**Product**
A full-size walking humanoid robot for stage dancing and for teaching robotics.

**Who needs it, and why**
- Show companies and university labs that own small fleets and run them with their own technicians.
- They pay for every repair. Falls are part of normal work, and a robot that waits for the factory earns nothing.

**Volume and cost**
- 400 robots a year.
- Works cost of at most €20,000 each.

**Size and mass**
- 1.4 m tall to the crown of the head.
- Travels upright in cases with 1.6 m of inside height.
- At most 44.5 kg with its battery.

**Performance**
- 24 driven axes.
- Walks at 2 m/s on flat floors.
- Holds a pose on one leg for 10 seconds.
- Knees bend to 120° or more.
- Carries 2 kg in each hand.
- Runs 2 hours at a mean draw of 230 W from a 48 V supply.
- Sees depth in front of it, and has room on board for the customer's own software.

**Use and environment**
- Indoors and dry, with people close by.
- A fall from standing must not damage the load-bearing structure.
- Fingers must be kept away from pinch points at the ankles.

**Handling and safety**
- The battery is changed by hand, without tools, and ships as a pack tested to UN 38.3.
- One stop button, reachable from behind, removes drive power even if one switching element fails.
- It hangs from a gantry by slings of 12 mm rope, and two people can also lift it.

**Repair**
- The customer's technician replaces any outer part or joint drive with hand tools.
- Few kinds of spare part.

## Design

**What dancing asks of 24 joints**

1. **Axes.** Each leg gets six (hip pitch, roll and yaw, knee, ankle pitch and roll) and each arm five (shoulder pitch and roll, arm twist, elbow, wrist). Waist and neck make 24.

2. **Load cases.** My link estimates add up to about 51 kg, above the limit, so I size for 55 kg with both hands loaded.

| Axis | Worst hold, N m | Drive gives, rated / peak |
|---|---|---|
| Hip roll, one leg | (27.6 × 0.148 + 11.6 × 0.296 + 4 × 0.148) × 9.81 = 80 | 57 / 160 |
| Hip pitch, bowed level | 107 over two drives = 54 | 57 / 160 |
| Knee, shank leaned 39° | 27.5 × 9.81 × 0.195 = 53; one leg 105 | 57 / 160 |
| Ankle pitch, on the toe edge | 55 × 9.81 × 0.163 = 88 | 39 / 104 |
| Ankle roll, on the sole's edge | 55 × 9.81 × 0.056 = 30 | 31 / 81 |
| Hip yaw, thigh level, knee bent | about 10 | 21 / 55 |
| Shoulder, arm straight out | 10 for the load + about 12 for the arm = 22 | 21 / 55 |
| Elbow and arm twist | 5.3 + about 3 = 8 | 21 / 55 |

Wrist, neck and waist mostly turn inertia and use the small drive too.

**Two drives, used 24 times**

3. **Two sizes.** One size everywhere would be the simplest spare. But a large drive weighs about 0.9 kg more than a small one, so 18 needless large ones add about 16 kg. Six large drives (96 mm across, 86 long) serve hip pitch, hip roll and knee. Eighteen small ones (80 across, 67 long, or 75 in hip yaw and waist) do the rest.

4. **Low ratio.** Two planetary stages of 5:1 make 25:1. The large motor's 2.4 N m, 6.7 at peak, becomes 57 and 160 N m at 95.5% efficiency. At 6,300 rpm the output turns at 26 rad/s. Walking at 2 m/s needs 2 / 0.7 = 3 rad/s of a standing leg, and the swing and a caught stumble need several times that. A ratio of 50:1 would halve the speed and make the rotor feel four times as heavy in a fall. Strain-wave gears have less play, but cost more and bear shocks less well.

5. **Bearings.** A crossed roller bearing takes thrust and tilt in one 8 mm row. A whole leg hangs on the hip yaw drive and the upper body stands on the waist drive, so these have two rows. Hip roll, knee, shoulder roll and elbow are forks: one cheek is bolted to the output and the other runs on a ball bearing behind the drive.

**Legs that fold, and a slim ankle**

6. **Knee.** The drive sits on the knee axis. Moving it up to the hip would lighten the swinging leg, but would add a belt or linkage to maintain. The thigh frame is hollowed behind, so that the calf folds in to 137°.

7. **Ankle.** One small drive on the pitch axis gives 55 N m where 88 is needed. Instead, two small drives in the shank work the foot through 38 mm cranks and M8 rods. They push together for pitch (2 × 55 × 36 / 38 = 104 N m) and against each other for roll. The long stainless rod buckles at 9 kN over 206 mm between its balls; a drive pushes with 2.6 kN at most. With the toes fully drawn up, peak pitch torque falls to about 86 N m, just short of the toe-edge load, and any roll load draws on the same two drives. Crank and heel lever have to be worked out anew before release.

8. **Foot.** The sole measures 112 × 242 mm. A rib under the instep keeps the 5 mm foot plate at about 50 MPa just ahead of the ankle when all the weight is on the toe edge. Between the ankle's two lugs the plate has no rib and can see about 156 MPa, and more at the instep cover's screw holes; its fatigue life has to be worked out, and hard landings are to be tested.

**A frame that outlives its skin**

9. **Inner frame, loose covers.** Load-bearing shells would be lighter, but a fall would then crack the structure, and each would need a costly tool. I put an aluminium frame, milled from 7075-T6 in the legs, under covers that carry no structural load. This is the main reason for the excess mass. I keep it for the sake of repair, but the excess isn't settled.

10. **Covers.** They are tough PC-ABS, mostly 2 to 2.4 mm thick. To save moulds, the front pelvis cover is also the back one, both waist ring halves are the same piece, and the left hip's front cover is the right hip's back cover. The visor is PC, and the fins on the head are soft TPU.

11. **Torso.** Two 3 mm plates, 96 mm apart inside, hold the shoulder sockets, neck deck and battery shelf. Three braced webs stop them racking. Flat plates cost less here than a machined box. Two handles on the back plate take slings through openings of 70 × 26 mm, which are still too short for a whole hand.

12. **Hands.** Rubber is kind in a fall, but with 2 kg hung in them the four fingers droop by about 4.9 × 26 × 50 / (5 × 8,200) = 0.16 rad, or 9°, and one finger alone by four times that. That is too soft. Stiff cores would hold the load, but the arms can swing the fingers against the hips, where rubber gives and a core would strike.

**Power, stop and looms**

13. **Battery.** I buy a finished pack of 46.8 V and 10 Ah. It slides in from behind and two latches hold it.

14. **Stop.** The button on the back, about 0.94 m above the floor, has two contacts. Each holds on one of two transistor switches in series. There are no brakes, which saves mass in 24 drives. With open windings the robot would drop after a stop, and at 51 kg that endangers whoever stands near. So each driver board has to short its motor's windings when the supply goes, to let the robot sink slowly. That isn't in the model yet and must be added before release; how slowly it sinks is to be tested. It can still topple, so near people it works on a slack gantry sling until tests show a harmless fall.

15. **Looms.** Supply and CAN run from drive to drive through 8.5 mm bores. This avoids slip rings, but the wires twist at every joint that they cross and are wearing parts. Two loose supply wires and a twisted pair share the twist better than one jacketed cable.

16. **Other bought parts.** These include motors, gear sets, bearings, rod ends, a depth camera in the chest, a stereo camera in the head, a control computer and a graphics module.

**Making 400 a year**

- Drive cases, flanges and rotor parts: turned aluminium; rotor shafts in ground steel.
- Leg and arm frames: milled from 7075-T6, the wrist adapters from 6061-T6, and anodised. Tool access sets the corner radii and keeps pockets open to one side.
- Cage plates, handles and battery shelf: laser-cut 6061-T6, then drilled and tapped.
- Covers: injection-moulded with draft and, except for visor and fins, painted.
- Hands: compression-moulded EPDM on a glass-filled nylon core.
- Soles: die-cut from natural rubber sheet.

**Assembly**

1. Build each drive: gearbox, spindle, motor, encoder rings, board. Solder on its outgoing lead, if it has one, then close the cover.
2. Bolt the hip pitch and waist drives into the pelvis. Plug in the hips through the rear hatch.
3. Build the legs downward, passing each plug through its link first, and close them with their covers.
4. Build the cage with its drives and power board, and set it on the waist.
5. Fit the torso's covers and the battery, then the head and the arms. Zero and sweep every axis.

**Service**

Taped trims peel off to show cover screws. Most drives unplug and unbolt, though looms bedded in silicone at the hip and arm brackets, and bonded caps at shoulders and elbows, must first be cut free. The waist drive is the exception: the right hip's plug doesn't pass the 8.5 mm bore, and is soldered on after its loom is threaded through. A bare spare would need a soldering iron, so the waist's spare comes with its loom threaded and all plugs fitted. Every other drive with an outgoing lead likewise needs a spare with that lead soldered on, cut for its place. By lead, cover, bearing rows and key pins that makes 12 kinds of spare drive, 3 large and 9 small. A plug needs a 22 mm hole; the waist post has one of 22 mm on the way up, and the pelvis block one of 24 mm on the way down.

**Check against the brief**

- Height: met, 1,402 mm standing straight. The fins reach about 1,435 mm, inside the 1.6 m case.
- Mass: missed, about 51 kg against 44.5.
- 24 axes: met.
- 2 m/s: to be tested.
- One-leg pose for 10 s: to be tested. 80 N m at the hip is within peak torque, but makes twice the rated winding heat, and the 105 N m of a deeply bent knee over three times.
- Knee: met, 137° with the toes level or drawn up.
- 2 kg a hand: missed. The rubber fingers droop by about 9° under the load, and one finger alone by far more. With the arm straight out the shoulder is also just over its rating; how long its winding bears that has to be worked out.
- 2 hours: to be tested. 468 Wh against 460 leaves no margin for an aged pack. Either a larger one must go in, or the buyer must say whether 2 hours from a new pack will do; that is still open.
- Depth sensing and customer software: met by the chest camera and the graphics module.
- Falls: to be tested.
- People close by: to be tested. Until a fall after a stop is shown to be harmless, the robot works near them only on a slack gantry sling.
- Ankle fingers: missed. An apron shields the rods from the front, but above the heel they lie open to the back and both sides; any other way in is to be tested.
- Battery change: met, with two latches pinched by hand. UN 38.3: to be confirmed by the pack's test report.
- Stop with one failed switch: to be tested; the two series switches, each with its own contact, are there for it.
- Slings and lifting: missed for hands. Openings 26 mm deep fit 12 mm rope, but their 70 mm length is too short for a hand about 85 mm broad, so the handles must be lengthened before lifting is tested.
- Repair with hand tools: to be tested. The waist drive needs no soldering either, as its spare comes with loom and plugs.
- Few kinds of spare part: missed for the drives. The two sizes become 12 kinds, as their leads, covers, bearing rows and key pins differ.
- Cost: not costed, so €20,000 isn't shown; drives, frame and covers have to be priced for 400 robots a year. Two drive sizes, planetary gears, shared cover moulds and flat cage plates serve it.

Other weak spots: the twisting joints have no hard stops, so turning one by hand past its range winds up its loom; each needs a stop just outside its range. The controller must also keep legs and arms from striking each other and the chest.

**Next steps**

The model below has none of this yet. Steps 1 and 2 and the answer to 3 hold up its release. So do the ankle's levers, the shorting of the windings, longer handles, the joints' stops and the choice of battery, all named above.

1. Ankle: close the gap above the heel, at the back and both sides, with a tough rubber gaiter, and try it with a test finger at full pitch. At 60 mm behind the pitch axis the gap changes by 2 × 60 × sin 40° = 77 mm, so the gaiter's folds have to be worked out to follow that without catching in the rods.
2. Hands: run stiff cores into the fingers, sized for 2 kg; they will be harder in a fall. Their length, their hold in the rubber and the arm angles that keep them off the hips have to be worked out together.
3. Mass: work out how much of the 6.5 kg pockets in the frame can save, and ask the buyer whether the rest may stay. The whole frame weighs about 11 kg, so pockets alone can't save it all.
4. Spares: work out how few lengths of lead can serve all the joints, with the slack tied up in the links.

design.py (build123d, millimetres) builds the pieces and their assembly, and ends with product, the parts list, where each made piece names the folder of its shop programs. Its other words: bodies: what moves as one, the first standing still; joins: how the copies of a body hold; joints: a tree, each at 0 in the pose drawn; loops: pins that close a linkage; couples: gears, screws, belts and cables; order: each copy with the way it comes from, and how far; show: about six seconds of the product at work; yearly: how many are made in a year; spec: the ratings, loads, sizes and flows of such a product; drives: what moves each axis; tools: tool points with their payload; balances: it walks, flies, swims or balances; harnesses: wires and cables with their ends, holds and runs, cut to length. Part 1 of 5:

FILE: design.py
"""Bipedal humanoid robot, 1.4 m, with 24 driven axes. +x is the robot's left, -y its front."""

import math
from collections import defaultdict
from dataclasses import dataclass
from functools import cache

from build123d import *


X, Y, Z = Vector(1, 0, 0), Vector(0, 1, 0), Vector(0, 0, 1)
LEFT, RIGHT, FRONT, BACK = 1, -1, -1, 1
BOTH = (1, -1)
UP = (Align.CENTER, Align.CENTER, Align.MIN)
DOWN = (Align.CENTER, Align.CENTER, Align.MAX)
THROUGH = 400

# ---- Skeleton
HIP_X = 148  # middle to the crossing of the three hip axes
THIGH = 330
SHANK = 310
HIP_FORK = 164  # hip to the yaw drive's output face, inside the thigh shell
ANKLE_DROP = 14  # pitch axis to roll axis
ANKLE_Z = 50  # roll axis above the floor
WAIST_Z = 140  # hip axis to the waist drive's output face
TORSO_Z = 184  # hip axis to the underside of the torso
SHOULDER_X, SHOULDER_Z = 207, 274  # crossing of the shoulder axes, on the torso
SHOULDER_CANT = 10
ARM_NECK = 62  # pitch output face to the roll axis, and twist output face to the elbow
UPPER_ARM = 225
ARM_FORK = UPPER_ARM - ARM_NECK  # shoulder to the twist drive's output face, inside the cuff
FOREARM = 175  # elbow to the wrist drive's output face
GRIP = 95  # wrist face to the middle of the fist
NECK_Z = 336  # neck drive's output face, on the torso

# Degrees from the upright stance, in which the arms hang square to their canted pitch axes. Hips and arms count outward as positive.
# An arm rolls fully inward only when it is raised before the chest, a leg only when it is swung past the other;
# a knee folds fully only with the toes level or drawn up.
RANGES = {
    "hip pitch": (-180, 140), "hip roll": (-25, 120), "hip yaw": (-90, 230), "knee": (-20, 137),
    "ankle pitch": (-39, 41), "ankle roll": (-15, 15), "waist": (-160, 160), "neck": (-35, 35),
    "shoulder pitch": (-170, 160), "shoulder roll": (-35, 135), "arm twist": (-150, 150),
    "elbow": (-126, 42), "wrist": (-150, 150),
}
LEG_POSE = {LEFT: (2.5, 8), RIGHT: (0.5, 12)}  # hip roll, hip yaw
LEFT_KNEE = 8
ARM_POSE = {LEFT: (-65, 27, -50, -79, 20), RIGHT: (-6, 23, -16, -66, -20)}  # pitch, roll, twist, elbow, wrist

# ---- Fits, on the diameter
SLIP = 0.06  # turned pilots and spigots
MILLED_SLIP = 0.1  # milled pilots
REGISTER = 0.15  # large registers between frame pieces
MOULDED_SLIP = 0.3
BOND = 0.05  # bonded seats
SUN_PRESS, CUP_PRESS, RING_PRESS = 0.04, 0.06, 0.08
BEARING_PRESS, BEARING_SLIP = 0.01, 0.04
DOWEL_FIT, DOWEL_PRESS = 0.02, 0.03  # reamed over and under
H7, F7, BUSH_PRESS = 0.01, -0.02, 0.03  # middle of the housing's and the pin's tolerance for an ISO 3547 bush, and its oversize
NIP = 0.25  # air between two screwed parts, so that they bear on the bearing ring between them
SEAL_PRESS, SEAL_LIP = 0.3, 0.6
LEAD_IN = 0.4
CLEAR = {2: 2.2, 3: 3.4, 4: 4.5, 5: 5.5, 6: 6.6}
PITCH = {2: 0.4, 3: 0.5, 4: 0.7, 5: 0.8, 6: 1, 8: 1.25, 16: 1}
SUNK_HEAD = 2.24  # ISO 10642 head, in thread diameters
SUNK_BELOW = 0.1
TAPPING_D, TAPPING_PILOT, PILOT_DEPTH = 2.9, 2.45, 22
DOWEL_D, DOWEL_LENGTH = 5, 10
OUT_DOWEL, OUT_DOWEL_PROUD, OUT_DOWEL_SLOT = 20, 4, 1.5  # pressed into the output flange, it reaches into planet carrier and link

# ---- Drives: z = 0 is the mounting face, the output looks to +z, the outer socket to +x
OUT = 6  # output face above the mounting face
MOUNT = 5  # thickness of the ring that a drive is bolted to
LIP = 2.5  # front wall, which holds the output bearing
SPIGOT_H = 1.5
PILOT_H = 2
RACE_W, YAW_ROWS = 8, 2  # a whole leg hangs on the hip's yaw drive and the upper body on the waist's, so these have a matched pair of output bearings
STAGE, EFFICIENCY = 5, 0.955  # each stage is 1 + ring / sun
RATIO = STAGE ** 2
GEAR_FLOAT, CARRIER_THREAD = 0.2, 9
RING_KEY, RING_KEYS = 4, (30, 150, 270)  # half-round keys on the ring gear
SHIM_T, SHIM_W, SHIM_SLIP = 0.2, 2, 0.2  # between ring gear and bulkhead
TUBE_OD, TUBE_ID = 10, 8.5
SHAFT_BORE, SHAFT_COLLAR, CUP_SEAT, CUP_COLLAR = 11, 17.8, 18, 19.5
HUB_OD = 29
# Nonius encoder rings of 32 and 31 pole pairs. Their field dies away within a pole's width, so neither reaches the other's reader.
ROTOR_CODE, OUTPUT_CODE = (37, 52), (10, 29)  # bore and outside
ROTOR_TRACKS, OUTPUT_TRACKS = (40.7, 48.7), (26.1, 18.9)  # diameters of master and nonius track; poles 2 and 1.28 wide
CODE_GAP = 1.6  # rings to the underside of the board; the shim dishes the bulkhead, and they then run 0.4 from the readers
CODE_T, CODE_HUB = 1.6, (11.6, 3.5)
PCB = 1.6
BOARD_D, BOARD_HOLE, BOARD_PCD = 66, 15, 60
BOARD_SCREWS = (30, 150, 270)
PHASE_PADS = ((-12.4, 25.7), (0, 28.5), (12.4, 25.7))
PHASE_LEAD, PHASE_HOLE = 1.8, 2.1
HEAT_PADS, HEAT_LEAD, HEAT_HOLE = ((22.6, 18.6), (21.2, 20.2)), 0.6, 0.9  # thermistor in the winding
OUTER_MOUTH = 22  # the socket opens toward +x
LEAD_X, LEAD_TIE_X, LEAD_TIE_SPAN = -28.5, -16.5, 8  # pads of the lead to the next drive, and its tie
LEAD_HOLES = ((-4.4, 1.8), (-0.6, 1.8), (2.6, 0.8), (4.6, 0.8))  # y and diameter
FET_Y, FET_H = 18.4, 1  # row of the bridge's transistors
GAP_PAD, PAD_SQUEEZE = (37, 6, 1), 0.2  # between them and the land in the cover
PLUG_H, PLUG_WINDOW = 5.2, 23  # XT30 2+2
COVER_H, COVER_FLOOR, COVER_HOLE = 10.5, 1.5, 16
GROMMET_BORE, GROMMET_OD, GROMMET_RIM = 12, 21, 2
TIE_M, TIE_THREAD, TIE_POCKET = 3, 11, (6.4, 3.2)
CLOSING_SCREWS = (105, 285)  # keep a drive shut while its cover is off
KEY_PINS, KEY_PIN, KEY_LENGTHS, KEY_DEPTH = (58, 238), 3, (10, 20), 4.5  # dowels that take the torque of a drive that hangs by its cover
BALL_BEARINGS = {"6700": (10, 15, 4), "6802": (15, 24, 5), "6804": (20, 32, 7)}
ROTOR_BEARING, TUBE_BEARING = "6802", "6700"


@dataclass(eq=False)
class Drive:
    name: str
    od: float
    race: tuple  # crossed roller bearing, bore and outside
    gears: float  # length of the two planetary stages
    teeth: tuple  # module, and teeth of both suns; the planets have 1.5 and the ring 4 times as many
    faces: tuple  # width of the second stage's planets, and thickness of the first stage's carrier
    stator: float
    stack: float
    coil: float  # height of the end windings
    air: float  # bore of the stator
    rotor: float  # bore of the magnet ring
    case_pcd: float
    case_m: int
    case_screws: int
    out_pcd: float
    out_m: int
    pilot: float
    way: float  # hole in the link, through which the lead's plug passes
    dowel: float
    cheek: float  # thickness of a fork's cheeks
    support: str  # ball bearing behind the drive in a fork
    torque: tuple  # motor, rated and peak N m
    speed: float  # at the output, rad/s

    def __post_init__(self):
        self.case_angles = range(0, 360, 360 // self.case_screws)
        self.flange = self.race[0] + 4
        self.seal = self.flange + 6
        self.spigot = self.seal + 4
        self.tie_pcd = (self.od + self.stator) / 2
        self.sun = math.prod(self.teeth)
        self.ring = (STAGE - 1) * self.sun
        self.z_race = -LIP - RACE_W
        self.z_second = self.z_race - 1.5 - self.faces[0]  # back of the second stage's planets
        self.z_first = self.z_second - GEAR_FLOAT - self.faces[1]  # front of the first stage's planets
        self.z_gears = self.z_race - self.gears
        self.z_rim = self.z_gears - 1.5  # between bulkhead and motor housing
        self.z_wall = self.z_gears - 2.5
        self.z_iron = self.z_wall - 1 - self.coil
        self.z_stack = self.z_iron - self.stack
        self.z_hub = (self.z_iron + self.z_stack) / 2 - 3
        self.z_board = self.z_stack - self.coil - 3.5
        self.z_code = self.z_board + CODE_GAP + CODE_HUB[1]  # back of the rotor shaft
        self.z_web = self.z_board + 8.5
        self.z_plug = self.z_board - PCB - PLUG_H / 2
        self.z_back = self.z_board - COVER_H
        self.length = OUT - self.z_back
        self.half = (self.length + 1) / 2  # middle of a fork to either cheek
        self.eye = self.out_pcd / 2 + 8  # radius of a cheek round the axis


LARGE = Drive("Large", od=96, race=(60, 76), gears=18, teeth=(0.7, 24), faces=(8.5, 2), stator=85, stack=23, coil=5.5, air=63, rotor=51, case_pcd=88, case_m=4, case_screws=10,
              out_pcd=46, out_m=5, pilot=30, way=24, dowel=6, cheek=8, support="6804", torque=(2.4, 6.7), speed=26)
SMALL = Drive("Small", od=80, race=(50, 66), gears=13, teeth=(0.5, 30), faces=(5.5, 1.5), stator=70, stack=12, coil=4, air=51, rotor=40, case_pcd=73, case_m=3, case_screws=6,
              out_pcd=36, out_m=4, pilot=26, way=22, dowel=4, cheek=6, support="6802", torque=(0.87, 2.3), speed=35)
DRIVE_ROOM = 0.5  # all round a drive in its pocket
GROOVE_W = 7  # way of a loom
TIE_HOLE, TIE_SPAN = 3.2, 13  # pair of holes for a cable tie
TIE_RECESS = (5, 1.5)  # width and depth, for a strap that passes a running face
HIP_TIE, KNEE_TIE, ARM_TIES = 68, 38, {ARM_FORK: 58, FOREARM: 74}  # axis to the tie on a cheek; at hip and arm it lies outside the bracket's sweep
HIP_WINDOW, KNEE_WINDOW = 90, 62  # axis to the loom's window in a cheek
ACCESS_HOLE = 10  # for a straight driver

# ---- Pelvis and waist, from the middle of the hip axis
HIP_NECK = 55.5  # pitch output face to the roll axis
HIP_COUNTERBORE = 3
BLOCK_W, BLOCK_R = 60, 59
CUP_OD, CUP_FLANGE, CUP_PCD, CUP_RIM = 101, 117, 109, 4
SLEEVE_OD, SLEEVE_WALL, SLEEVE_FLANGE, SLEEVE_RIM = 110, 2, 126, 6
SLEEVE_FLOOR, SLEEVE_PILOT, LID_PCD = 5, 40, 118
SLEEVE_SCREWS = (46, 60)  # spacing along x and y
LOOM_SLOT, LOOM_SLOT_Y = (30, 22), 38
PLUG_HATCH, TRUNK_HOLE = (38, 30), 24  # way to the hip plugs from behind, and down from the waist drive
BARREL_R, BARREL_HALF = 63, 66
BARREL_NECK_R = 56
PELVIS_SCREW_X, PELVIS_SCREW_M = 55, 2
POST_D, POST_W, POST_Y = 86, 46, (25, 35)
POST_SCREWS = (32, 60)
PIN_WASHER = (6.4, 18, 0, 1.6)  # ISO 7093
PIN_Z, PIN_D, PIN_HEAD = 29, 12, 22  # above the waist output

# ---- Legs
YAW_CUP_H, YAW_CUP_OD, HIP_CHEEK_W = 58, 85, 52
HIP_CHEEK_X, HIP_CHEEK_SCREWS, HIP_CHEEK_DOWEL = 20, (-112, -153), -132
HIP_COVER_SCREWS, HIP_COVER_PAD, HIP_OPENING = (20, -63), 24, -76
OVAL, OVAL_Y, OVAL_Z, OVAL_RIM, OVAL_RISE = (76, 124), 52, -13, 9, 3
THIGH_TOP, THIGH_PLATE, THIGH_WALL = THIGH - HIP_FORK, 8, 4
THIGH_OPEN_X = -27  # open side of the channel
THIGH_FRONT, THIGH_BACK, THIGH_FLARE = -38, (7, 38), (104, 142)  # the back is hollowed for the folded calf
THIGH_WINDOW, THIGH_WINDOW_Z = (30, 24), 119  # a straight driver reaches the screws through it
THIGH_FRONT_SCREWS, THIGH_BACK_SCREWS = ((0, 80), (-9, 124), (9, 124)), ((0, 62), (-18, 150), (18, 150))
KNEE_RING_R, TONGUE_HALF, TONGUE_RAMP = 50.5, 41, (58, 24)  # the ramp's foot and angle
KNEE_FORK, KNEE_FORK_R, KNEE_LIP = 44, 10, -34
KNEE_PIT, KNEE_PIT_R, KNEE_PIT_Z = (97, 50), 14, -80  # opening for the folded thigh, its corners and its foot
SHANK_CHEEK, SHANK_Y = 6, (-16, 24)
WEB_T, WEB_Z = 14, (-245, -75)
WEB_SCREWS, WEB_DOWELS = (-82, -160, -238), (-90.5, -229.5)
APRON_T, APRON_Z = 3, -300
ANKLE_DRIVES, ANKLE_SOCKETS = (-118, -202), (0, 45)  # below the knee, and their sockets' angles from upright
SHANK_COVER_SCREWS, SHANK_COVER_Y, KNEE_STANDOFF = {"knee": -46, "calf": -215}, 10, 10
ARCH_W, ARCH_TOP, ARCH_BAR = 72, -244, (6, 34)
ANKLE_NOTCH = {FRONT: ((14, -10), (90, -10), (90, 23), (46, 26)), BACK: ((14, -10), (90, -10), (90, 70), (24, 44))}  # from the pitch axis
BEAD_W, BEAD_RISE, KNEE_BEAD_TOP = 6, 1.2, 16  # raised rims round the knee's fork and the arch
ANKLE_EYE, ANKLE_PIN, PITCH_PIN, ROLL_PIN, CROSS_BAR = 13, 10, 100, 50, 17
BUSH_OD, BUSH_FLANGE, BUSH_LENGTH, BUSH_RIM = 12, 18, 7, 1
CRANK, CRANK_T, CRANK_BOSS = 38, 7, 11
ROD_M, BALL_D, BALL_W, EYE_D, EYE_W, EYE_REACH, EYE_THREAD = 8, 15.9, 12, 22, 6.5, 36, 14  # rod end with a narrow eye
EYE_NECK, EYE_SHANK = 7.5, 12.5
ROD_ENGAGED, ROD_THREAD = 11, 19
SPACER_D, SPACER_FOOT, SPACER_H, SPACER_LAND = 10.4, 16, 3, 0.8
LOCK_NUT = (ROD_M, 13, 4)  # ISO 4035
# At full pitch and full roll together a crank stands at 57 degrees with an arm of 21, well short of dead centre, and a rod end tilts 20.
HEEL_X, HEEL_Y, HEEL_T = 28, 36, 16  # rod ends at the heel, level with the roll axis
LUG_Y, LUG_T, LUG_R = 20, 6, 11
SOLE, SOLE_Y, SOLE_R, SOLE_T = (112, 242), -42, (52, 34), 10
FOOT_T, FOOT_RIB, SOLE_HOLE = 5, (105, 12), 12
TOE_SEAM, HEEL_SEAM = -84, 30
SHOE_SCREWS = {"Toe cap": ((29, -96), (25, -138)), "Instep cover": ((38, -68), (41, -4)), "Heel cap": ((14, 60),)}
SHOE_WALL, INSTEP_Y = 2.4, -18
TOE_PAD_D, TOE_PAD_H = 10, FOOT_RIB[1]  # the toe cap stands on pads of the foot plate
ANKLE_WELL, ANKLE_WELL_Y = (68, 62), 20
INSTEP_THROAT = ((-12, 40), (60, 40), (60, 130), (-44, 130), (-14, 88))  # all behind the instep's edge

# ---- Arms
BRACKET_BLOCK, BRACKET_NECK_D = 46, 56
FORK_BASE, ARM_CHEEK_W, FORK_FLAT = 10, 40, (38.5, 20)
FORK_CHEEK_SCREWS, FORK_COVER_Y, ELBOW_EYE = 14, 11, 24
ARM_OPENING, ELBOW_OPENING = (-30, -60), -21  # feet of the slots between the ears: outer flank and armpit, back of the forearm
ARM_COVER_SCREWS = ((0, 16.5), (-14, -76), (14, -76))
CUFF_SCREWS = (25, 23)
CUFF_ROWS = ((83, 49), (89, 60), (90, 80))  # diameter, and height above the elbow
CUFF_FACET = ((20, 38), (-60, 91), (-60, 38))
FOREARM_SCOOP = ((-70, -122), (10, -41))
ELBOW_GAP = 71  # between the forearm's ears
FOREARM_SEAM = -114  # groove round the forearm
WRIST_CUFF = ((86, -11), (84, 0), (76, 5.5))  # diameter, and height above the wrist drive's mounting face
JOINT_CAP_R, JOINT_CAP_RIB = (45, 48), 16
CAP_D, CAP_H, CAP_SEAT = 50, (2.5, 5.5), 46.5
ARM_PANEL, ARM_PANEL_Z = (38, 42, 5), -90  # raised panel on the upper arm
BAND_OD, BAND_H, BAND_END = 90, 22, 144
ADAPTER_D, ADAPTER_T, ADAPTER_FLAT = 62, 10, 29
CORE_WALL, TANG, TANG_TAPER = 2.5, (28, 46, 78), 5
FINGER_SIZE, FINGER_PITCH, FINGER_LENGTHS = (18, 21), 19, (0.94, 1, 0.96, 0.82)  # width and thickness; shares of the middle finger
FINGER = ((0, -84), (-1, -104), (-11, -132), (-31, -152), (-53, -160))  # knuckles, toward the palm and along the hand
FINGER_SWELL, THUMB_SWELL = (0.96, 0.98, 1, 0.92, 0.97, 0.87, 0.9, 0.84, 0.8), (1.3, 1.35, 1.3, 1.15, 1.02, 0.92, 0.95, 0.87, 0.8)  # from root to tip
DIGIT_TIP = 0.4  # length of the round tip, in thicknesses
THUMB, THUMB_SIZE = ((0, -16, -46), (-1, -39, -64), (-2, -53, -86), (-5, -56, -114)), (23, 24)

# ---- Torso, from its underside
BASE_D, BASE_T, TONGUE_W, TONGUE_H = 130, 12, 24, 25
TRUNK_X, TRUNK_SLOT = 37, (60, 26)
IMU_SIZE, IMU_X, IMU_SCREWS = (20, 8, 20), -15, 28
CAGE_Y, CAGE_T = 48, 3
CAGE_WEBS = {"Side web": ((97, -97), 84, 186), "Spine web": ((0,), 14, 72)}  # x of each copy, foot and top
WEB_TIE_Z = 108  # notch in the side webs for a cable tie
CAGE_WEB_T, CAGE_WEB_POST, CAGE_WEB_BAR, CAGE_WEB_SCREW = 8, 8, 8, 6  # the screws stand so far from foot and top
HANDLE_X, HANDLE_Y, HANDLE_Z, HANDLE_T, HANDLE_BAR = 85, (86, 124), (198, 292), 10, 12
CAGE_OUTLINE = ((41, 0), (41, 32), (104, 80), (104, 170), (114, 222), (102, 292), (46, 316), (46, 335))
CAGE_WINDOWS = {FRONT: ((19, 46, 18, 24), (0, 122, 66, 28), (0, 165, 60, 20), (74, 200, 30, 52), (0, 285, 76, 44)),
                BACK: ((25, 55, 32, 22), (0, 124.9, 160.6, 83), (0, 225, 84, 64), (0, 293, 64, 40))}  # x, z, width and height
BASE_SCREWS, DECK_SCREWS, SHELF_SCREWS = (-32, -11, 11, 32), (-38, 38), (-66, 66)
DECK_W, DECK_T, COWL_SCREW_X = 102, 10, 45
SHELF_Z, SHELF_T, SHELF_W, SHELF_WINDOW, SHELF_WINDOW_Y = 84, 10, 144, (120, 54), 13
SOCKET_OD, SOCKET_ROOT, SOCKET_FLANGE, SOCKET_Z, SOCKET_SCREWS = 85, 96, 112, (-44, -32), 42
BATTERY, BATTERY_Y, LATCH_NOTCH = (160, 112, 82), -32, (22, 24)  # it lies inside the skin, and its dock against the front plate
LATCH, LATCH_BARB, LATCH_ROOM = (2.5, 76, 18), 1.9, 7
BATTERY_BUTTON, CHARGE_SOCKET, BATTERY_PORT_X = 14, 10, 56
DOCK, DOCK_SCREWS = (40, 16, 20), 50
DOCK_BLADE, DOCK_POLES = (1.5, 10, 10), (-12, 4)  # off centre, so that the battery mates one way only
POWER_BOARD, POWER_Z, POWER_SCREWS, POWER_SPACER = (120, 90), 226, (110, 80), 5
POWER_SOCKETS = {"J1": (-34, 35), "J2": (38, 37), "J3": (38, 20), "J4": (42, 3), "J5": (-42, 6), "J6": (42, -14), "J7": (-51, -30), "J8": (-39, -30),
                 "J9": (-46, -18), "J10": (-54, 24)}  # from the board's middle, to the left and down
COMPUTER, COMPUTER_Z = (96, 70, 26), 112
GRAPHICS, GRAPHICS_Z = (96, 70, 26), 218
UNIT_SCREWS, UNIT_FOOT, UNIT_CORNER = (84, 52), 2, (22, 26)
PANEL, PANEL_Z, PANEL_Y, PANEL_SCREWS = (30, 78), 194, -106, 46
PANEL_WINDOW, PANEL_PITCH = 12, 25
DEPTH_CAMERA = (25, 73, 20)
RING_D, RING_H, RING_SCREW_X, RING_SCREW_Y = (140, 152), 28.5, 63, 9
BREAST = ((87, 76), (115, 142), (124.5, 156), (62, 226), (0, 258))  # half outline: foot, waist, corner, flank and crown of the arch
BAND_TOP = 150
CHEST_SLOT, CHEST_SLOT_AT, CHEST_SLOT_LEAN = (30, 3), (35, 243), 30  # slits under the crown of the arch
FRONT_POSTS = {"Front band": ((36, 54), (70, 66)), "Breast plate": ((62, 102), (62, 152)), "Chest yoke": ((57, 288), (69, 246))}
STANDOFFS = {"Front band": 15, "Breast plate": 30, "Chest yoke": 25}  # from the cage to the shells' bosses
STANDOFF_AF, STANDOFF_THREAD, STANDOFF_STUD = 5.5, 7, {"metal": 6, "plastic": 8}
BACK_WELLS = {"Back band": ((20, 36), (32, 71), (56, 62), (90, 143)), "Back yoke": ((76, 190), (72, 290))}
STOP_X, STOP_Y, STOP_Z, STOP_HOLE, STOP_PAD = -20, 87, 55, 16.2, 3  # the button takes a panel of 3.5 at most
STOP_M, STOP_THREAD, STOP_DEPTH, STOP_RING, STOP_HEAD = 16, 9.5, 28, 20, 30
VENT, VENT_PITCH, VENT_Z = (40, 4), 10, 232
COLLAR_Z, COLLAR_H, COLLAR_RIM, COLLAR_TILT = 321, 13, 9, 5
COWL_R, COWL_TOP, COWL_BRIM = 71.5, 342, 5.5

# ---- Head, from the neck's output face
HEAD_PLATE, HEAD_PLATE_Z, HEAD_SCREW_X = (56, 128), (10, 18), 18
HELMET_WALL, VISOR_WALL = 2.2, 2.4
VISOR, VISOR_Y, VISOR_Z, VISOR_R, VISOR_LEDGE = (132, 86), -63, 65, (32, 14), 3
BROW, BROW_TOP, BROW_RISE = (146, 46, 20), 118, 1.6
EYE_X, EYE_Z, EYE_BAND, LENS_D, LENS_H = 34, 89, (100, 30), 22, 18
STEREO, STEREO_Y, STEREO_SCREWS = (96, 16, 26), -70, 28
EAR_D, EAR_X, EAR_Y, EAR_Z, EAR_T, EAR_PEG, EAR_PEG_H = 46, 80, 14, 88, 15, 18, 5
FIN_LENGTH, FIN_W, FIN_T, FIN_LEAN, FIN_ROOT, FIN_ROOM = 130, (24, 10), 7.5, 20, 10, 0.4

# ---- Skins: rows of height, half width, front, back and fullness (back, front)
WALL, TORSO_WALL = 2, 2.2
DRAFT, BORE_DRAFT, SKIN_DRAFT = 1, 0.6, 1.5
SEAM, TAPE, PANEL_RECESS = 0.5, 0.15, 0.6
BOSS_D, STUD_D, REST_D, WELL_D, WELL_FLOOR = 9.2, 6.2, 3, 6.4, 2
PELVIS_ROWS = ((0, 63, -63, 92, (3.4, 2.1)), (24, 63, -63, 84, (2.9, 2.1)), (46, 63, -63, 67, (2.2, 2.1)), (64, 61, -62, 57, 2), (80, 57, -58, 55, 2),
               (90, 53, -53, 53, 2))  # from the middle outward: x, half depth, underside, top
PELVIS_SKIN = (*((-x, *row) for x, *row in PELVIS_ROWS[:0:-1]), *PELVIS_ROWS), None, None
HIP_SKIN = ((-135, 61, -61, 61, 2.1), (-105, 60, -60, 60, 2.3), (-75, 55, -59, 59, 3), (-45, 50, -58, 58, 4), (56, 49, -58, 58, 4.5)), None, (48, "y")
THIGH_SKIN = ((-57, 50, -57, 57, 5.2), (22, 50, -59, 54, 5.2), (42, 50, -61, 40, (5, 4.5)), (60, 53, -62, 18, (5, 3.6)), (76, 56, -63, 10, (5, 3.3)),
              (98, 60, -64, 10, (5, 2.8)), (130, 63, -65, 36, (3.6, 2.4)), (164, 62, -63, 60, 2.2), (193, 61, -61, 61, 2.1)), (57, "drum"), None
SHANK_SKIN = ((-318, 52.5, -46, 44, (3.2, 3)), (-250, 53.5, -54, 59, (4.2, 2.6)), (-202, 55, -61, 63, (6, 2.4)), (-118, 60, -64, 61, (5.6, 2.3)),
              (-88, 62.5, -65, 60.5, (4.5, 2.4)), (-64, 64, -64, 51, (2.9, 2.6)), (-40, 64, -61, 44, (2.6, 2.8)), (48, 62, -50, 50, 3.3)), None, (48, "x")
SHOE_SKIN = ((-78, 50, -20, 27, 3), (-30, 52, -20, 20, 3.5), (10, 53, -20, 20, 3.5), (50, 54, -20, 31, 2.4), (85, 55, -20, 42, 2.3),
             (162, 54, -20, 41, 2.4)), (26, "dome"), (56, "dome")  # along the foot, from heel to toe
INSTEP_SKIN = ((24, 43, -46, 42, 2.8), (46, 36.5, -38, 37, 2.8), (112, 32, -35, 35, 2.8)), None, (44, "dome")
ARM_SKIN = ((-121, 45, -45, 45, 2.1), (-100, 47, -48, 48, 2.55), (-80, 47, -49, 49, 2.45), (-48, 43, -47, 47, 2.9), (-22, 46, -50, 50, 2.9),
            (49, 49, -52, 52, 3)), None, (49, "ball y")
FOREARM_SKIN = ((-157, 43, -43, 43, 2), (-138, 45, -44, 44, 2.1), (-110, 48, -46, 46, 2.55), (-60, 50, -43, 49, 2.6),
                (49, 51, -49, 49, 3)), None, (49, "ball x")
HAND_SKIN = ((-112, 8.5, -39, 39, 4.5), (-86, 14, -41, 41, 3.8), (-58, 19, -39, 37, 2.6), (-32, 22, -30, 30, 2.2), (-12.5, 30, -31, 31, 2)), (6, "flat"), None
TORSO_SKIN = ((29, 86, -77, 77, 2.3), (60, 110, -90, 86, 2.4), (91, 128, -99, 93, 2.5), (130, 142, -104, 97, 2.6), (164, 149, -105, 98, 2.6),
              (202, 140, -104, 98, 2.6), (240, 129, -101, 96, 2.7), (275, 120, -96, 93, 2.7), (298, 114, -90, 90, 2.7), (312, 107, -84, 87, 2.6),
              (321, 97, -77, 85, 2.6), (332, 82, -66, 81, 2.6)), None, None
COLLAR_SKIN = ((0, 98, -85, 84, (2.4, 2.8)), (COLLAR_H, 97, -84, 83, (2.4, 2.8))), None, (5, "flat")
HEAD_SKIN = ((8, 71, -92, 58, (2.3, 3.2)), (26, 77, -104, 69, (2.3, 3.2)), (62, 80, -112, 80, (2.3, 3.2)), (96, 80, -109, 81, (2.3, 3.2)),
             (112, 79, -112, 80, (2.3, 3.2)), (178, 78.5, -111, 79, (2.3, 3.1))), None, (56, "dome")  # from the seam


# ---------------------------------------------------------------- Places and features

def frame(origin, z_dir, x_dir=None):
    return Plane(origin=origin, x_dir=x_dir, z_dir=z_dir).location


def point(at, *p):
    return (at * Pos(*p)).position


def way(at, v):
    return point(at, v) - at.position


def ring_of(pcd, angles, z=0):
    return [Rot(0, 0, a) * Pos(pcd / 2, 0, z) for a in angles]


def pairs(points):
    """Each point with its mirror image across x = 0."""
    return [(s * x, v) for x, v in points for s in BOTH]


def across_x(x):
    """Sketch plane in y and z; it extrudes toward +x."""
    return Plane.YZ.offset(x)


def across_y(y):
    """Sketch plane in x and z; it extrudes toward -y."""
    return Plane.XZ.offset(-y)


FLIP = Rot(180, 0, 0)
SIX, FOUR, TWO = range(0, 360, 60), range(45, 360, 90), (30, 210)


def profile(*points, edge=LEAD_IN):
    """Half section of a turned piece through (diameter, z) points, with its square outside corners chamfered."""
    corners = [Vector(d / 2, z) for d, z in points]
    turn = sum(a.cross(b).Z for a, b in zip(corners, corners[1:] + corners[:1]))
    outline = []
    for a, b, c in zip(corners[-1:] + corners, corners, corners[1:] + corners[:1]):
        u, v = (b - a).normalized(), (c - b).normalized()
        cut = min(edge, 0.4 * (b - a).length, 0.4 * (c - b).length)
        square = edge and b.X > 0 and abs(u.dot(v)) < 0.01 and u.cross(v).Z * turn > 0
        outline += [b - u * cut, b + v * cut] if square else [b]
    return Plane.XZ * Face(Wire.make_polygon(outline))


def ring_profile(bore, outside, z0, z1, edge=LEAD_IN):
    return profile((bore, z0), (outside, z0), (outside, z1), (bore, z1), edge=edge)


def round_form(at, *points):
    """Solid through (diameter, z) points, round the z of the place."""
    return Solid.revolve(profile((0, points[0][1]), *points, edge=0), 360, Axis.Z).moved(at)


def cut_round(places, *points):
    """Cuts the round form at each place, whose z looks out of the face."""
    with Locations(*places):
        add(round_form(Location(), *points), mode=Mode.SUBTRACT)


def drilled(places, d, depth):
    cut_round(places, (d, 0), (d, -depth), (0, -depth))


def bored(places, d, depth):
    """Seat with a lead-in."""
    cut_round(places, (d + 2 * LEAD_IN, 0), (d, -LEAD_IN), (d, -depth), (0, -depth))


def blind(places, d, depth, core):
    """Tapped or reamed to depth; the core drill goes 2 further."""
    cut_round(places, (d, 0), (d, -depth), (core, -depth), (core, -depth - 2), (0, -depth - 2 - 0.3 * core))


def tapped(places, m, depth):
    blind(places, m, depth, m - PITCH[m])


def countersunk(places, m, depth):
    mouth = SUNK_HEAD * m + 2 * SUNK_BELOW
    cut_round(places, (mouth, 0), (CLEAR[m], (CLEAR[m] - mouth) / 2), (CLEAR[m], -depth), (0, -depth))


def spigot(at, d, height):
    with Locations(at):
        add(Solid.revolve(profile((0, 0), (d, 0), (d, height - LEAD_IN), (d - 2 * LEAD_IN, height), (0, height), edge=0), 360, Axis.Z))


def tie_holes(at, depth, recessed=False):
    """The bridge between the two holes takes a cable tie. Recessed, its strap lies below the far face."""
    drilled([at * Pos(s * TIE_SPAN / 2, 0, 0) for s in BOTH], TIE_HOLE, depth)
    if recessed:
        with BuildSketch(Plane(at * Pos(0, 0, -depth)), mode=Mode.PRIVATE) as recess:
            SlotCenterToCenter(TIE_SPAN, TIE_RECESS[0])
        add(prism(recess, way(at, Z) * TIE_RECESS[1]), mode=Mode.SUBTRACT)


def output_seat(d, at, thick, sunk=True, counterbore=0):
    """Face that bolts to a drive's output, z into the link: pilot, loom hole, six screws and two dowels."""
    spigot(at * FLIP, d.pilot - MILLED_SLIP, PILOT_H)
    drilled([at * Pos(0, 0, thick)], d.way, thick + PILOT_H)
    screws = [at * p for p in ring_of(d.out_pcd, SIX, thick)]
    if sunk:
        countersunk(screws, d.out_m, thick)
    else:
        drilled(screws, CLEAR[d.out_m], thick)
    if counterbore:
        drilled(screws, 2 * d.out_m, counterbore)
    drilled([at * p for p in ring_of(d.out_pcd, TWO, thick)], d.dowel + DOWEL_FIT, thick)


def case_seat(d, at):
    """Ring that a drive's case bolts to: register and screws."""
    bored([at * FLIP], d.spigot, MOUNT)
    countersunk([at * p for p in ring_of(d.case_pcd, d.case_angles, MOUNT)], d.case_m, MOUNT)


def support_seat(d, at):
    """Seat of the ball bearing behind a drive, with a lip for its outer ring."""
    _, outside, width = BALL_BEARINGS[d.support]
    bored([at], outside - BEARING_PRESS, width)
    drilled([at], outside - 3, d.cheek)


# ---------------------------------------------------------------- Lofted skins

def lean(depth, draft=DRAFT):
    return depth * math.tan(math.radians(draft))


def skin_section(z, half, front, back, full_back, full_front, mid, side, draft):
    """Outline at height z; fullness 2 is an ellipse, 5 nearly square. Both halves lean in from mid by the draft."""
    edges = []
    for deep, power in ((back - mid, full_back), (front - mid, full_front)):
        bulge, slope = (8 * 0.5 ** (1 / power) - 4) / 3, lean(abs(deep), draft)
        quarter = [(half, mid), (half - slope, mid + bulge * deep), (bulge * half + slope, mid + deep)]
        edges.append(Edge.make_bspline([(s * x, y, z) for s in BOTH for x, y in quarter[::s]], [0] * 4 + [1] * 2 + [2] * 4, 3))
    return Wire([edges[side < 0], Edge.make_line((-half, mid, z), (half, mid, z))] if side else edges)


def rounded(row, depth, how):
    """Rows that close an end: a dome, a drum about x, an ear about x or y that thins at its tip, a ball about x or y, or a flat with a round edge."""
    z, half, front, back, *full = row
    rows = []
    for f in ({"drum": 0.045, "dome": 0.07}.get(how, 0.12), 0.2, 0.3, 0.4, 0.5, 0.6, 0.7, 0.8, 0.87, 0.93, 0.97, 0.99, 1):
        thin, ball = 1 - 0.6 * (1 - f) ** 3, (1 - (1 - f * f) ** (full[0] / 2)) ** (1 / full[0])
        fx, fy = {"dome": (f, f), "drum": (1, f), "x": (thin, f), "y": (f, thin), "ball x": (ball, f), "ball y": (f, ball), "flat": (1, 1)}[how]
        edge = abs(depth) * (1 - f) * (how == "flat")
        rows.append((z + depth * (1 - math.sqrt(1 - f * f)), half * fx - edge, front * fy + edge, back * fy - edge, *full))
    return rows


def even(rows):
    """Rows at even steps, on curves through the given ones that never overshoot them."""
    steps = [math.hypot(b[0] - a[0], max(abs(v - u) for u, v in zip(a[1:4], b[1:4]))) for a, b in zip(rows, rows[1:])]
    rates = [[(v - u) / h for u, v in zip(a, b)] for a, b, h in zip(rows, rows[1:], steps)]
    slopes = [rates[0], *([2 * p * q / (p + q) if p * q > 0 else 0 for p, q in zip(a, b)] for a, b in zip(rates, rates[1:])), rates[-1]]
    out, count = [], min(max(round(sum(steps) / 9), 8), 36)
    for i in range(count):
        s, k = i * sum(steps) / (count - 1), 0
        while k < len(steps) - 1 and s > steps[k]:
            s, k = s - steps[k], k + 1
        t, h = s / steps[k], steps[k]
        out.append([(1 + 2 * t) * (1 - t) ** 2 * a + t * (1 - t) ** 2 * h * p + t * t * (3 - 2 * t) * b + t * t * (t - 1) * h * q
                    for a, b, p, q in zip(rows[k], rows[k + 1], slopes[k], slopes[k + 1])])
    return out


@cache
def skin(form, side=0, wall=0, draft=SKIN_DRAFT):
    """Smooth solid along z, or its FRONT or BACK half. With wall: the room inside, which runs 1 past open ends and the parting."""
    rows, start, end = form
    rows = [(*r[:4], *(r[4] if isinstance(r[4], tuple) else (r[4], r[4]))) for r in rows]
    near = [(rows[max(k - 1, 0)], rows[min(k + 1, len(rows) - 1)]) for k in range(len(rows))]
    rows = [(r[0], *(r[i] - wall * math.copysign(math.hypot(1, (b[i] - a[i]) / (b[0] - a[0])), r[i]) for i in (1, 2, 3)), *r[4:]) for r, (a, b) in zip(rows, near)]
    past = math.copysign(bool(wall), wall)
    for s, how in zip(BOTH, (start, end)):
        first, *rest = rows[::s]
        first = (first[0] + s * (wall if how else -past), *first[1:])
        rows = ((rounded(first, s * (how[0] - wall), how[1]) if how else [first]) + rest)[::s]
    return Solid.make_loft([skin_section(*r, -side * past, side, draft) for r in even(rows)])


def bosses(places, d=BOSS_D, length=80):
    """They widen from the frame out to a shell's wall."""
    return [Solid.make_cone(d / 2, d / 2 + lean(length, BORE_DRAFT), length, Plane(at)) for at in places]


def well_forms(places, m=3, length=80):
    return [round_form(at, (WELL_D + 2 * lean(length, BORE_DRAFT), length), (WELL_D, WELL_FLOOR), (CLEAR[m], WELL_FLOOR), (CLEAR[m], -1), (0, -1)) for at in places]


def wells(places, m=3, length=80):
    """Holes for the screws that hold a shell from outside."""
    add(well_forms(places, m, length), mode=Mode.SUBTRACT)


def pilots(places, outside):
    """Holes for thread-forming screws, cored down to a wall's thickness under the outside."""
    for at in places:
        hits = [(p - at.position).dot(way(at, Z)) for p, _ in outside.find_intersection_points(Axis(at.position, way(at, Z)))]
        depth = min(math.floor(max(hits) - 1.2 * WALL), PILOT_DEPTH)
        cut_round([at * FLIP], (TAPPING_PILOT, 0), (TAPPING_PILOT - 2 * lean(depth, BORE_DRAFT), -depth), (0, -depth))


def prism(sketch, along):
    return Solid.extrude(sketch.sketch.face(), along)


def drafted(sketch, along, draft=DRAFT):
    """Prism that narrows on its way."""
    face = sketch.sketch.face()
    return Solid.extrude_taper(face if face.normal_at().dot(along) > 0 else -face, along, draft)


def drafted_slab(at, width):
    """Stands on the parting, and gives draft to both ends of a half ring."""
    with BuildSketch(Plane(at)) as foot:
        Rectangle(width, THROUGH)
    return drafted(foot, way(at, Z) * 100, BORE_DRAFT)


# ---------------------------------------------------------------- Drives

def tie_places(d, z):
    return ring_of(d.tie_pcd, (*FOUR, *CLOSING_SCREWS), z)


def key_places(z):
    return ring_of(SMALL.tie_pcd, KEY_PINS, z)


def make_gear_housing(d, rows=1):
    """rows: how many crossed roller bearings stand in it side by side."""
    rim = d.z_gears - (rows - 1) * RACE_W
    with BuildPart() as housing:
        revolve(profile((d.seal, SPIGOT_H), (d.spigot - SLIP, SPIGOT_H), (d.spigot - SLIP, 0), (d.od, 0), (d.od, rim),
                        (d.race[1], rim), (d.race[1], -LIP), (d.seal, -LIP)), Axis.Z)
        drilled([p * FLIP for p in ring_of(d.race[1], RING_KEYS, rim)], RING_KEY, d.gears)
        tapped(ring_of(d.case_pcd, d.case_angles), d.case_m, 9)
        tapped([p * FLIP for p in tie_places(d, rim)], TIE_M, TIE_THREAD)
        if d is SMALL:
            blind([p * FLIP for p in key_places(rim)], KEY_PIN - DOWEL_PRESS, KEY_DEPTH, KEY_PIN - 0.2)
    return housing.part


def make_bulkhead(d):
    """Seats on the gear housing, clamps ring gear and output bearing through a shim, and carries the rotor's bearings in its hub."""
    _, seat, width = BALL_BEARINGS[ROTOR_BEARING]
    nose, tip, step = d.race[1] - SLIP, d.z_gears + 1, d.stator - SLIP + BOND
    with BuildPart() as bulkhead:
        revolve(profile((seat - 3, d.z_gears), (nose - 5, d.z_gears), (nose - 5, tip), (nose, tip), (nose, d.z_gears),
                        (d.od, d.z_gears), (d.od, d.z_rim), (step, d.z_rim), (step, d.z_wall), (HUB_OD, d.z_wall), (HUB_OD, d.z_hub),
                        (seat + BOND, d.z_hub), (seat + BOND, d.z_hub + 2 * width), (seat - 3, d.z_hub + 2 * width)), Axis.Z)
        drilled(tie_places(d, d.z_gears), CLEAR[TIE_M], d.z_gears - d.z_rim)
        if d is SMALL:
            drilled(key_places(d.z_gears), KEY_PIN + DOWEL_FIT, d.z_gears - d.z_rim)
    return bulkhead.part


def make_motor_housing(d):
    ledge, rim, neck = d.z_board + 2.5, d.z_board + 1, d.stator - 3 - SLIP
    with BuildPart() as housing:
        revolve(profile((d.stator + BOND, d.z_rim), (d.od, d.z_rim), (d.od, rim), (neck, rim), (neck, d.z_board), (BOARD_PCD - 7, d.z_board),
                        (BOARD_PCD - 7, ledge), (d.stator - 2.4, ledge), (d.stator - 2.4, d.z_stack), (d.stator + BOND, d.z_stack)), Axis.Z)
        with BuildSketch(Plane.XY.offset(d.z_board)) as opening:  # leaves three lugs for the board
            Circle(BOARD_D / 2 - 1)
            with Locations(*ring_of(BOARD_PCD + 6, BOARD_SCREWS)):
                RectangleRounded(12, 6, 1.5, mode=Mode.SUBTRACT)
            fillet([v for v in opening.vertices() if math.hypot(v.X, v.Y) > BOARD_D / 2 - 1.1 and abs(v.Y) > 1], 1.6)
        extrude(amount=ledge - d.z_board, mode=Mode.SUBTRACT)
        drilled(ring_of(BOARD_PCD, BOARD_SCREWS, ledge), 2, ledge - d.z_board)
        drilled(tie_places(d, d.z_rim), CLEAR[TIE_M], d.z_rim - rim)
        if d is SMALL:
            blind(key_places(d.z_rim), KEY_PIN + DOWEL_FIT, KEY_DEPTH, KEY_PIN - 0.2)
            blind([p * FLIP for p in key_places(rim)], KEY_PIN - DOWEL_PRESS, KEY_DEPTH, KEY_PIN - 0.2)
    return housing.part


def land_z(d):
    return d.z_board - PCB - FET_H - GAP_PAD[2] + PAD_SQUEEZE


def make_cover_blank(d, journal):
    """The rear cover as it is turned."""
    bore, _, width = BALL_BEARINGS[d.support]
    rim, land, tip = d.z_board + 1, land_z(d), d.z_back - 1 - width
    middle = ([(bore + 3, d.z_back), (bore + 3, d.z_back - 1), (bore - BEARING_SLIP, d.z_back - 1), (bore - BEARING_SLIP, tip), (bore - 5, tip), (bore - 5, land)]
              if journal else [(COVER_HOLE, d.z_back), (COVER_HOLE, land)])
    with BuildPart() as blank:
        revolve(profile((d.stator - 3, land), (d.stator - 3, rim), (d.od, rim), (d.od, d.z_back), *middle), Axis.Z)
    return blank.part


def make_rear_cover(d, journal=False):
    """Closes the drive and takes the bridge's heat on a land; in a fork it carries the journal of the support bearing."""
    rim, pocket = d.z_board + 1, d.stator / 2 - 1.8
    with BuildPart() as cover:
        add(make_cover_blank(d, journal))
        with BuildSketch(Plane.XY.offset(d.z_back + COVER_FLOOR)) as hollow:  # room for the board's parts
            Circle(pocket)
            with Locations((0, FET_Y - GAP_PAD[1] / 2)):
                Rectangle(GAP_PAD[0] + 1, d.od, align=(Align.CENTER, Align.MIN), mode=Mode.SUBTRACT)
            fillet([v for v in hollow.vertices() if v.Y > FET_Y], 3.3)
        extrude(amount=COVER_H, mode=Mode.SUBTRACT)
        with BuildSketch(Plane.XY.offset(d.z_back)):  # window for the plug
            with Locations((OUTER_MOUTH - 1, 0)):
                RectangleRounded(d.od / 2, PLUG_WINDOW, 3.5, align=(Align.MIN, Align.CENTER))
        extrude(amount=rim - d.z_back, mode=Mode.SUBTRACT)
        for z, angles in ((d.z_back, FOUR), (rim - TIE_POCKET[1], CLOSING_SCREWS)):  # pockets for the screws' heads
            with BuildSketch(Plane.XY.offset(z)):
                with Locations(*ring_of(d.tie_pcd + 10, angles)):
                    SlotCenterToCenter(10, TIE_POCKET[0])
            extrude(amount=TIE_POCKET[1], mode=Mode.SUBTRACT)
        drilled(ring_of(d.tie_pcd, FOUR, rim), CLEAR[TIE_M], rim - d.z_back)
        if d is SMALL and not journal:
            drilled(key_places(rim), KEY_PIN + DOWEL_FIT, rim - d.z_back)
    return cover.part


def make_gap_pad():
    """Drawn unsqueezed."""
    with BuildPart() as pad:
        Box(*GAP_PAD, align=UP)
    return pad.part


def make_output_flange(d):
    with BuildPart() as flange:
        revolve(ring_profile(d.pilot, d.flange, -LIP, OUT), Axis.Z)
        drilled(ring_of(d.out_pcd, SIX, OUT), CLEAR[d.out_m], OUT + LIP)
        drilled(ring_of(d.out_pcd, TWO, OUT), d.dowel - DOWEL_PRESS, OUT + LIP)
    return flange.part


def make_rotor_shaft(d, stock=0):
    """Both seats are ground; stock is what the lathe leaves on their diameters. The wire tube's bearing lies in its back end."""
    seat, cup = BALL_BEARINGS[ROTOR_BEARING][0] + BEARING_PRESS + stock, CUP_SEAT + CUP_PRESS + stock
    _, outside, width = BALL_BEARINGS[TUBE_BEARING]
    floor = d.z_code + width
    with BuildPart() as shaft:
        revolve(profile((SHAFT_BORE, d.z_gears), (seat, d.z_gears), (seat, d.z_hub), (SHAFT_COLLAR, d.z_hub), (CUP_COLLAR, d.z_hub - 1), (CUP_COLLAR, d.z_web),
                        (cup, d.z_web), (cup, d.z_code), (outside + BOND, d.z_code), (outside + BOND, floor), (outside - 1.4, floor),
                        (SHAFT_BORE, floor + 1), edge=0.3), Axis.Z)
    return shaft.part


def make_rotor_cup(d):
    back, pilot, recess = d.z_board + CODE_GAP + CODE_T, ROTOR_CODE[0] - BOND, ROTOR_CODE[0] - 2.5
    with BuildPart() as cup:
        revolve(profile((d.rotor - 3, d.z_iron + 2), (d.rotor - BOND, d.z_iron + 2), (d.rotor - BOND, d.z_stack - 2), (d.rotor + 2, d.z_stack - 2),
                        (d.rotor + 2, back), (pilot, back), (pilot, back - 1), (recess, back - 1), (recess, d.z_code), (CUP_SEAT, d.z_code),
                        (CUP_SEAT, d.z_web), (d.rotor - 3, d.z_web), edge=0.3), Axis.Z)
    return cup.part


def make_wire_tube(d, stock=0):
    """Turns with the output, keeps the lead off the rotor and carries the output's encoder ring. It is ground, and borne at both ends."""
    with BuildPart() as tube:
        revolve(ring_profile(TUBE_ID, TUBE_OD - BOND + stock, d.z_board + CODE_GAP + CODE_T - 0.4, d.z_race + 4, edge=0.25), Axis.Z)
    return tube.part


def make_output_encoder_ring():
    """Its hub stops on the tube's bearing, which sets the gap to the reader; its rounded mouth keeps the lead off the tube's end."""
    (hub, top), lip = CODE_HUB, CODE_T - 0.6
    with BuildPart() as ring:
        revolve(profile((TUBE_ID, 0), (OUTPUT_CODE[1], 0), (OUTPUT_CODE[1], CODE_T), (hub, CODE_T), (hub, top), (OUTPUT_CODE[0], top),
                        (OUTPUT_CODE[0], lip), (TUBE_ID, lip), edge=0), Axis.Z)
        fillet(ring.edges().filter_by(GeomType.CIRCLE).group_by(Axis.Z)[0].sort_by(SortBy.RADIUS)[0], 0.9)
    return ring.part


def make_driver_board():
    """Own z looks to the back of the drive."""
    with BuildPart() as board:
        with BuildSketch():
            Circle(BOARD_D / 2)
            Circle(BOARD_HOLE / 2, mode=Mode.SUBTRACT)
            with Locations(*ring_of(BOARD_PCD, [-a for a in BOARD_SCREWS])):
                Circle(CLEAR[2] / 2, mode=Mode.SUBTRACT)
            with Locations(*((x, -y) for x, y in PHASE_PADS)):
                Circle(PHASE_HOLE / 2, mode=Mode.SUBTRACT)
            with Locations(*((x, -y) for x, y in HEAT_PADS)):
                Circle(HEAT_HOLE / 2, mode=Mode.SUBTRACT)
            for y, hole in LEAD_HOLES:
                with Locations((LEAD_X, -y)):
                    Circle(hole / 2, mode=Mode.SUBTRACT)
            with Locations((LEAD_TIE_X, 0)), GridLocations(0, LEAD_TIE_SPAN, 1, 2):
                Circle(TIE_HOLE / 2, mode=Mode.SUBTRACT)
        extrude(amount=PCB)
    return board.part


def make_ring(bore, outside, z0, z1, edge=0.3):
    with BuildPart() as ring:
        revolve(ring_profile(bore, outside, z0, z1, edge), Axis.Z)
    return ring.part


def make_ball_bearing_ring(number, inner):
    bore, outside, width = BALL_BEARINGS[number]
    land, ball = bore + 0.32 * (outside - bore), (outside - bore) / 4
    with BuildPart() as ring:
        revolve(ring_profile(bore, land, 0, width, 0.3) if inner else ring_profile(land + 0.4, outside, 0, width, 0.3), Axis.Z)
        with Locations((0, 0, width / 2)):
            Torus((bore + outside) / 4, ball / 2 + 0.05 * inner, mode=Mode.SUBTRACT if inner else Mode.ADD)
    return ring.part

def make_roller_bearing_ring(d, inner):
    track, mid = d.race[0] + 7 + (-0.1 if inner else 0.1), -LIP - RACE_W / 2
    seat, land = (d.race[0], track - 0.4) if inner else (d.race[1], track + 0.4)
    with BuildPart() as ring:
        revolve(profile((seat, -LIP), (land, -LIP), (track, mid + 2.5), (track + 5, mid), (track, mid - 2.5), (land, d.z_race), (seat, d.z_race)), Axis.Z)
    return ring.part


def make_seal(d):
    """Drawn unfitted: rim and lip are squeezed in the housing and on the flange."""
    rim, lip = d.seal + SEAL_PRESS, d.flange - SEAL_LIP
    with BuildPart() as seal:
        revolve(profile((rim, 1), (rim, -2), (d.seal - 2, -2), (d.seal - 2, 0), (d.flange + 2.4, 0), (d.flange + 1.4, -1.6), (lip, -1.6),
                        (lip, -1), (d.flange + 1.4, 1), edge=0), Axis.Z)
    return seal.part


def make_ring_gear(d):
    """Its keys take the output's reaction when the warm housing lets go of the press fit; the teeth aren't drawn"""
    with BuildPart() as ring:
        revolve(ring_profile(d.ring, d.race[1] + RING_PRESS, d.z_gears + 1 + SHIM_T, d.z_race, 0.3), Axis.Z)
        with Locations(*ring_of(d.race[1], RING_KEYS, d.z_gears + 1.5)):
            Cylinder(RING_KEY / 2, d.gears - 2, align=UP)
    return ring.part


def make_shim(d):
    """It is picked 0.05 to 0.07 thicker than its measured room: that clamps the output bearing, and dishes the bulkhead toward the board"""
    outside = d.race[1] - SHIM_SLIP
    return make_ring(outside - 2 * SHIM_W, outside, d.z_gears + 1, d.z_gears + 1 + SHIM_T, edge=0)


def planets(d, top, bottom):
    with Locations((0, 0, bottom)), PolarLocations((d.sun + d.ring) / 4, 3):
        Cylinder((d.ring - d.sun) / 4 - 0.05, top - bottom, align=UP)


def make_carrier(d, rows=1):
    """Output carrier with the second stage's planets. Its face stays short of the flange, which so clamps the bearing's inner ring."""
    face, deeper = -LIP - NIP, (rows - 1) * RACE_W
    race = d.z_race - deeper
    with BuildPart() as carrier:
        revolve(profile((COVER_HOLE, -LIP + PILOT_H), (d.pilot - SLIP, -LIP + PILOT_H), (d.pilot - SLIP, face), (d.race[0], face), (d.race[0], race),
                        (d.flange, race), (d.flange, race - 1.5), (TUBE_OD, race - 1.5), (TUBE_OD, race + 4), (TUBE_ID, race + 4),
                        (TUBE_ID, race + 5), (TUBE_OD, race + 6.5), (COVER_HOLE, race + 9), edge=0), Axis.Z)
        planets(d, race - 1, d.z_second - deeper)
        with BuildSketch(Plane.XY.offset(OUT + OUT_DOWEL_PROUD)):  # the pilot centres the flange, whose dowels lie in radial slots
            with PolarLocations(d.out_pcd / 2, len(TWO), TWO[0]):
                SlotOverall(d.dowel + OUT_DOWEL_SLOT, d.dowel + DOWEL_FIT)
        extrude(amount=-OUT_DOWEL, mode=Mode.SUBTRACT)
        drilled(ring_of(d.out_pcd, SIX, face), d.out_m, CARRIER_THREAD)
    return carrier.part


def make_first_stage(d):
    """Floating carrier with the first stage's planets behind it and the second stage's sun before it."""
    front, tip, plate = d.z_second - GEAR_FLOAT, d.z_race - 1.5 - GEAR_FLOAT, (d.sun + d.ring) / 2 + 8
    with BuildPart() as stage:
        revolve(profile((SHAFT_BORE, tip), (d.sun, tip), (d.sun, front), (plate, front), (plate, d.z_first), (SHAFT_BORE, d.z_first), edge=0), Axis.Z)
        planets(d, d.z_first + 0.5, d.z_gears + 1.2)
    return stage.part


def make_sun(d):
    bore, _, width = BALL_BEARINGS[ROTOR_BEARING]
    end, tip, seat = d.z_hub + 2 * width, d.z_first - GEAR_FLOAT, bore + BEARING_PRESS - SUN_PRESS
    with BuildPart() as sun:
        revolve(profile((SHAFT_BORE, tip), (d.sun, tip), (d.sun, d.z_gears + 0.8), (SHAFT_COLLAR, d.z_gears + 0.8), (SHAFT_COLLAR, end), (seat, end),
                        (seat, d.z_gears + 0.1), (SHAFT_BORE, d.z_gears + 0.1), edge=0), Axis.Z)
    return sun.part


def make_stator(d):
    """Lamination stack, end windings and the leads of the three phases and the thermistor, which are soldered into the driver board."""
    top, end, inner, outer = d.z_iron + d.coil, d.z_stack - d.coil, d.air + 2.6, d.stator - 4.4
    with BuildPart() as stator:
        revolve(profile((d.air, d.z_iron), (inner, d.z_iron), (inner, top), (outer, top), (outer, d.z_iron), (d.stator, d.z_iron), (d.stator, d.z_stack),
                        (outer, d.z_stack), (outer, end), (inner, end), (inner, d.z_stack), (d.air, d.z_stack), edge=0.3), Axis.Z)
        for (x, y), lead in (dict.fromkeys(PHASE_PADS, PHASE_LEAD) | dict.fromkeys(HEAT_PADS, HEAT_LEAD)).items():
            with Locations(Pos(x, y, end + 1.5) * Rot(0, 0, math.degrees(math.atan2(y, x)))):
                with Locations((-1.2, 0, 0)):
                    Box(inner / 2 + 4 - math.hypot(x, y), 2.4, 2, align=(Align.MIN, Align.CENTER, Align.CENTER))
                Cylinder(lead / 2, end + 2 - d.z_board + PCB, align=DOWN)
    return stator.part


def make_magnet_ring(d):
    return make_ring(d.rotor, d.air - 1.2, d.z_stack - 2, d.z_iron + 2)


# ---------------------------------------------------------------- Pelvis and waist

WAIST_CASE = frame((0, 0, WAIST_Z - OUT), Z, Y)
WAIST_SEAT = frame((0, 0, 0), Z, Y)
CUP_END = BLOCK_W / 2 + HIP_NECK + OUT - HIP_X
LID_SCREWS = ring_of(LID_PCD, range(30, 360, 60))


def hip_case(s):
    return frame((s * (HIP_X - HIP_NECK - OUT), 0, 0), s * X, Y)


def sleeve_screws(z):
    return [Pos(0, 0, z) * p for p in GridLocations(*SLEEVE_SCREWS, 2, 2).local_locations]


def make_pelvis_block():
    with BuildPart() as block:
        with BuildSketch(Plane.YZ) as outline:
            Circle(BLOCK_R - 1)
            Rectangle(SLEEVE_OD - 16, BLOCK_R, align=(Align.CENTER, Align.MIN))
            fillet([v for v in outline.vertices() if 1 < v.Y < BLOCK_R - 1], 10)
            Circle(LARGE.od / 2 + DRIVE_ROOM, mode=Mode.SUBTRACT)
        extrude(amount=BLOCK_W / 2, both=True)
        with BuildSketch(Plane.XY.offset(BLOCK_R)):  # the corners stay inside the cover's neck
            Rectangle(THROUGH, THROUGH)
            Circle(BARREL_NECK_R - 3, mode=Mode.SUBTRACT)
        extrude(amount=-22, mode=Mode.SUBTRACT)
        spigot(Pos(0, 0, BLOCK_R), SLEEVE_PILOT - REGISTER, PILOT_H)
        with BuildSketch(Plane.XY.offset(BLOCK_R)):
            with Locations((0, LOOM_SLOT_Y)):
                RectangleRounded(*LOOM_SLOT, 6)
        extrude(amount=-38, mode=Mode.SUBTRACT)
        drilled([Pos(0, 0, BLOCK_R + PILOT_H)], TRUNK_HOLE, BLOCK_R)
        with BuildSketch(across_y(BLOCK_R)):
            RectangleRounded(*PLUG_HATCH, 6)
        extrude(amount=BLOCK_R, mode=Mode.SUBTRACT)
        for s in BOTH:
            face = hip_case(s) * Pos(0, 0, CUP_END)
            bored([face], CUP_OD, PILOT_H + 0.5)
            tapped([face * p for p in CUP_SCREWS], 4, 9)
        tapped(sleeve_screws(BLOCK_R), 5, 9)
    return block.part


CUP_SCREWS = ring_of(CUP_PCD, range(30, 360, 60))


def make_pelvis_cup():
    """Holds a hip pitch drive; drawn on that drive's mounting face."""
    bore = LARGE.od + 2 * DRIVE_ROOM
    with BuildPart() as cup:
        revolve(profile((LARGE.seal, MOUNT), (CUP_OD, MOUNT), (CUP_OD, CUP_END + CUP_RIM), (CUP_FLANGE, CUP_END + CUP_RIM), (CUP_FLANGE, CUP_END),
                        (CUP_OD - REGISTER, CUP_END), (CUP_OD - REGISTER, CUP_END - PILOT_H), (bore, CUP_END - PILOT_H), (bore, 0), (LARGE.seal, 0)), Axis.Z)
        case_seat(LARGE, Location())
        drilled([Pos(0, 0, CUP_END + CUP_RIM) * p for p in CUP_SCREWS], CLEAR[4], CUP_RIM)
        drilled([hip_case(LEFT).inverse() * pelvis_wells(side)[0] * Pos(0, 0, 1) for side in BOTH], PELVIS_SCREW_M, 4)
    return cup.part
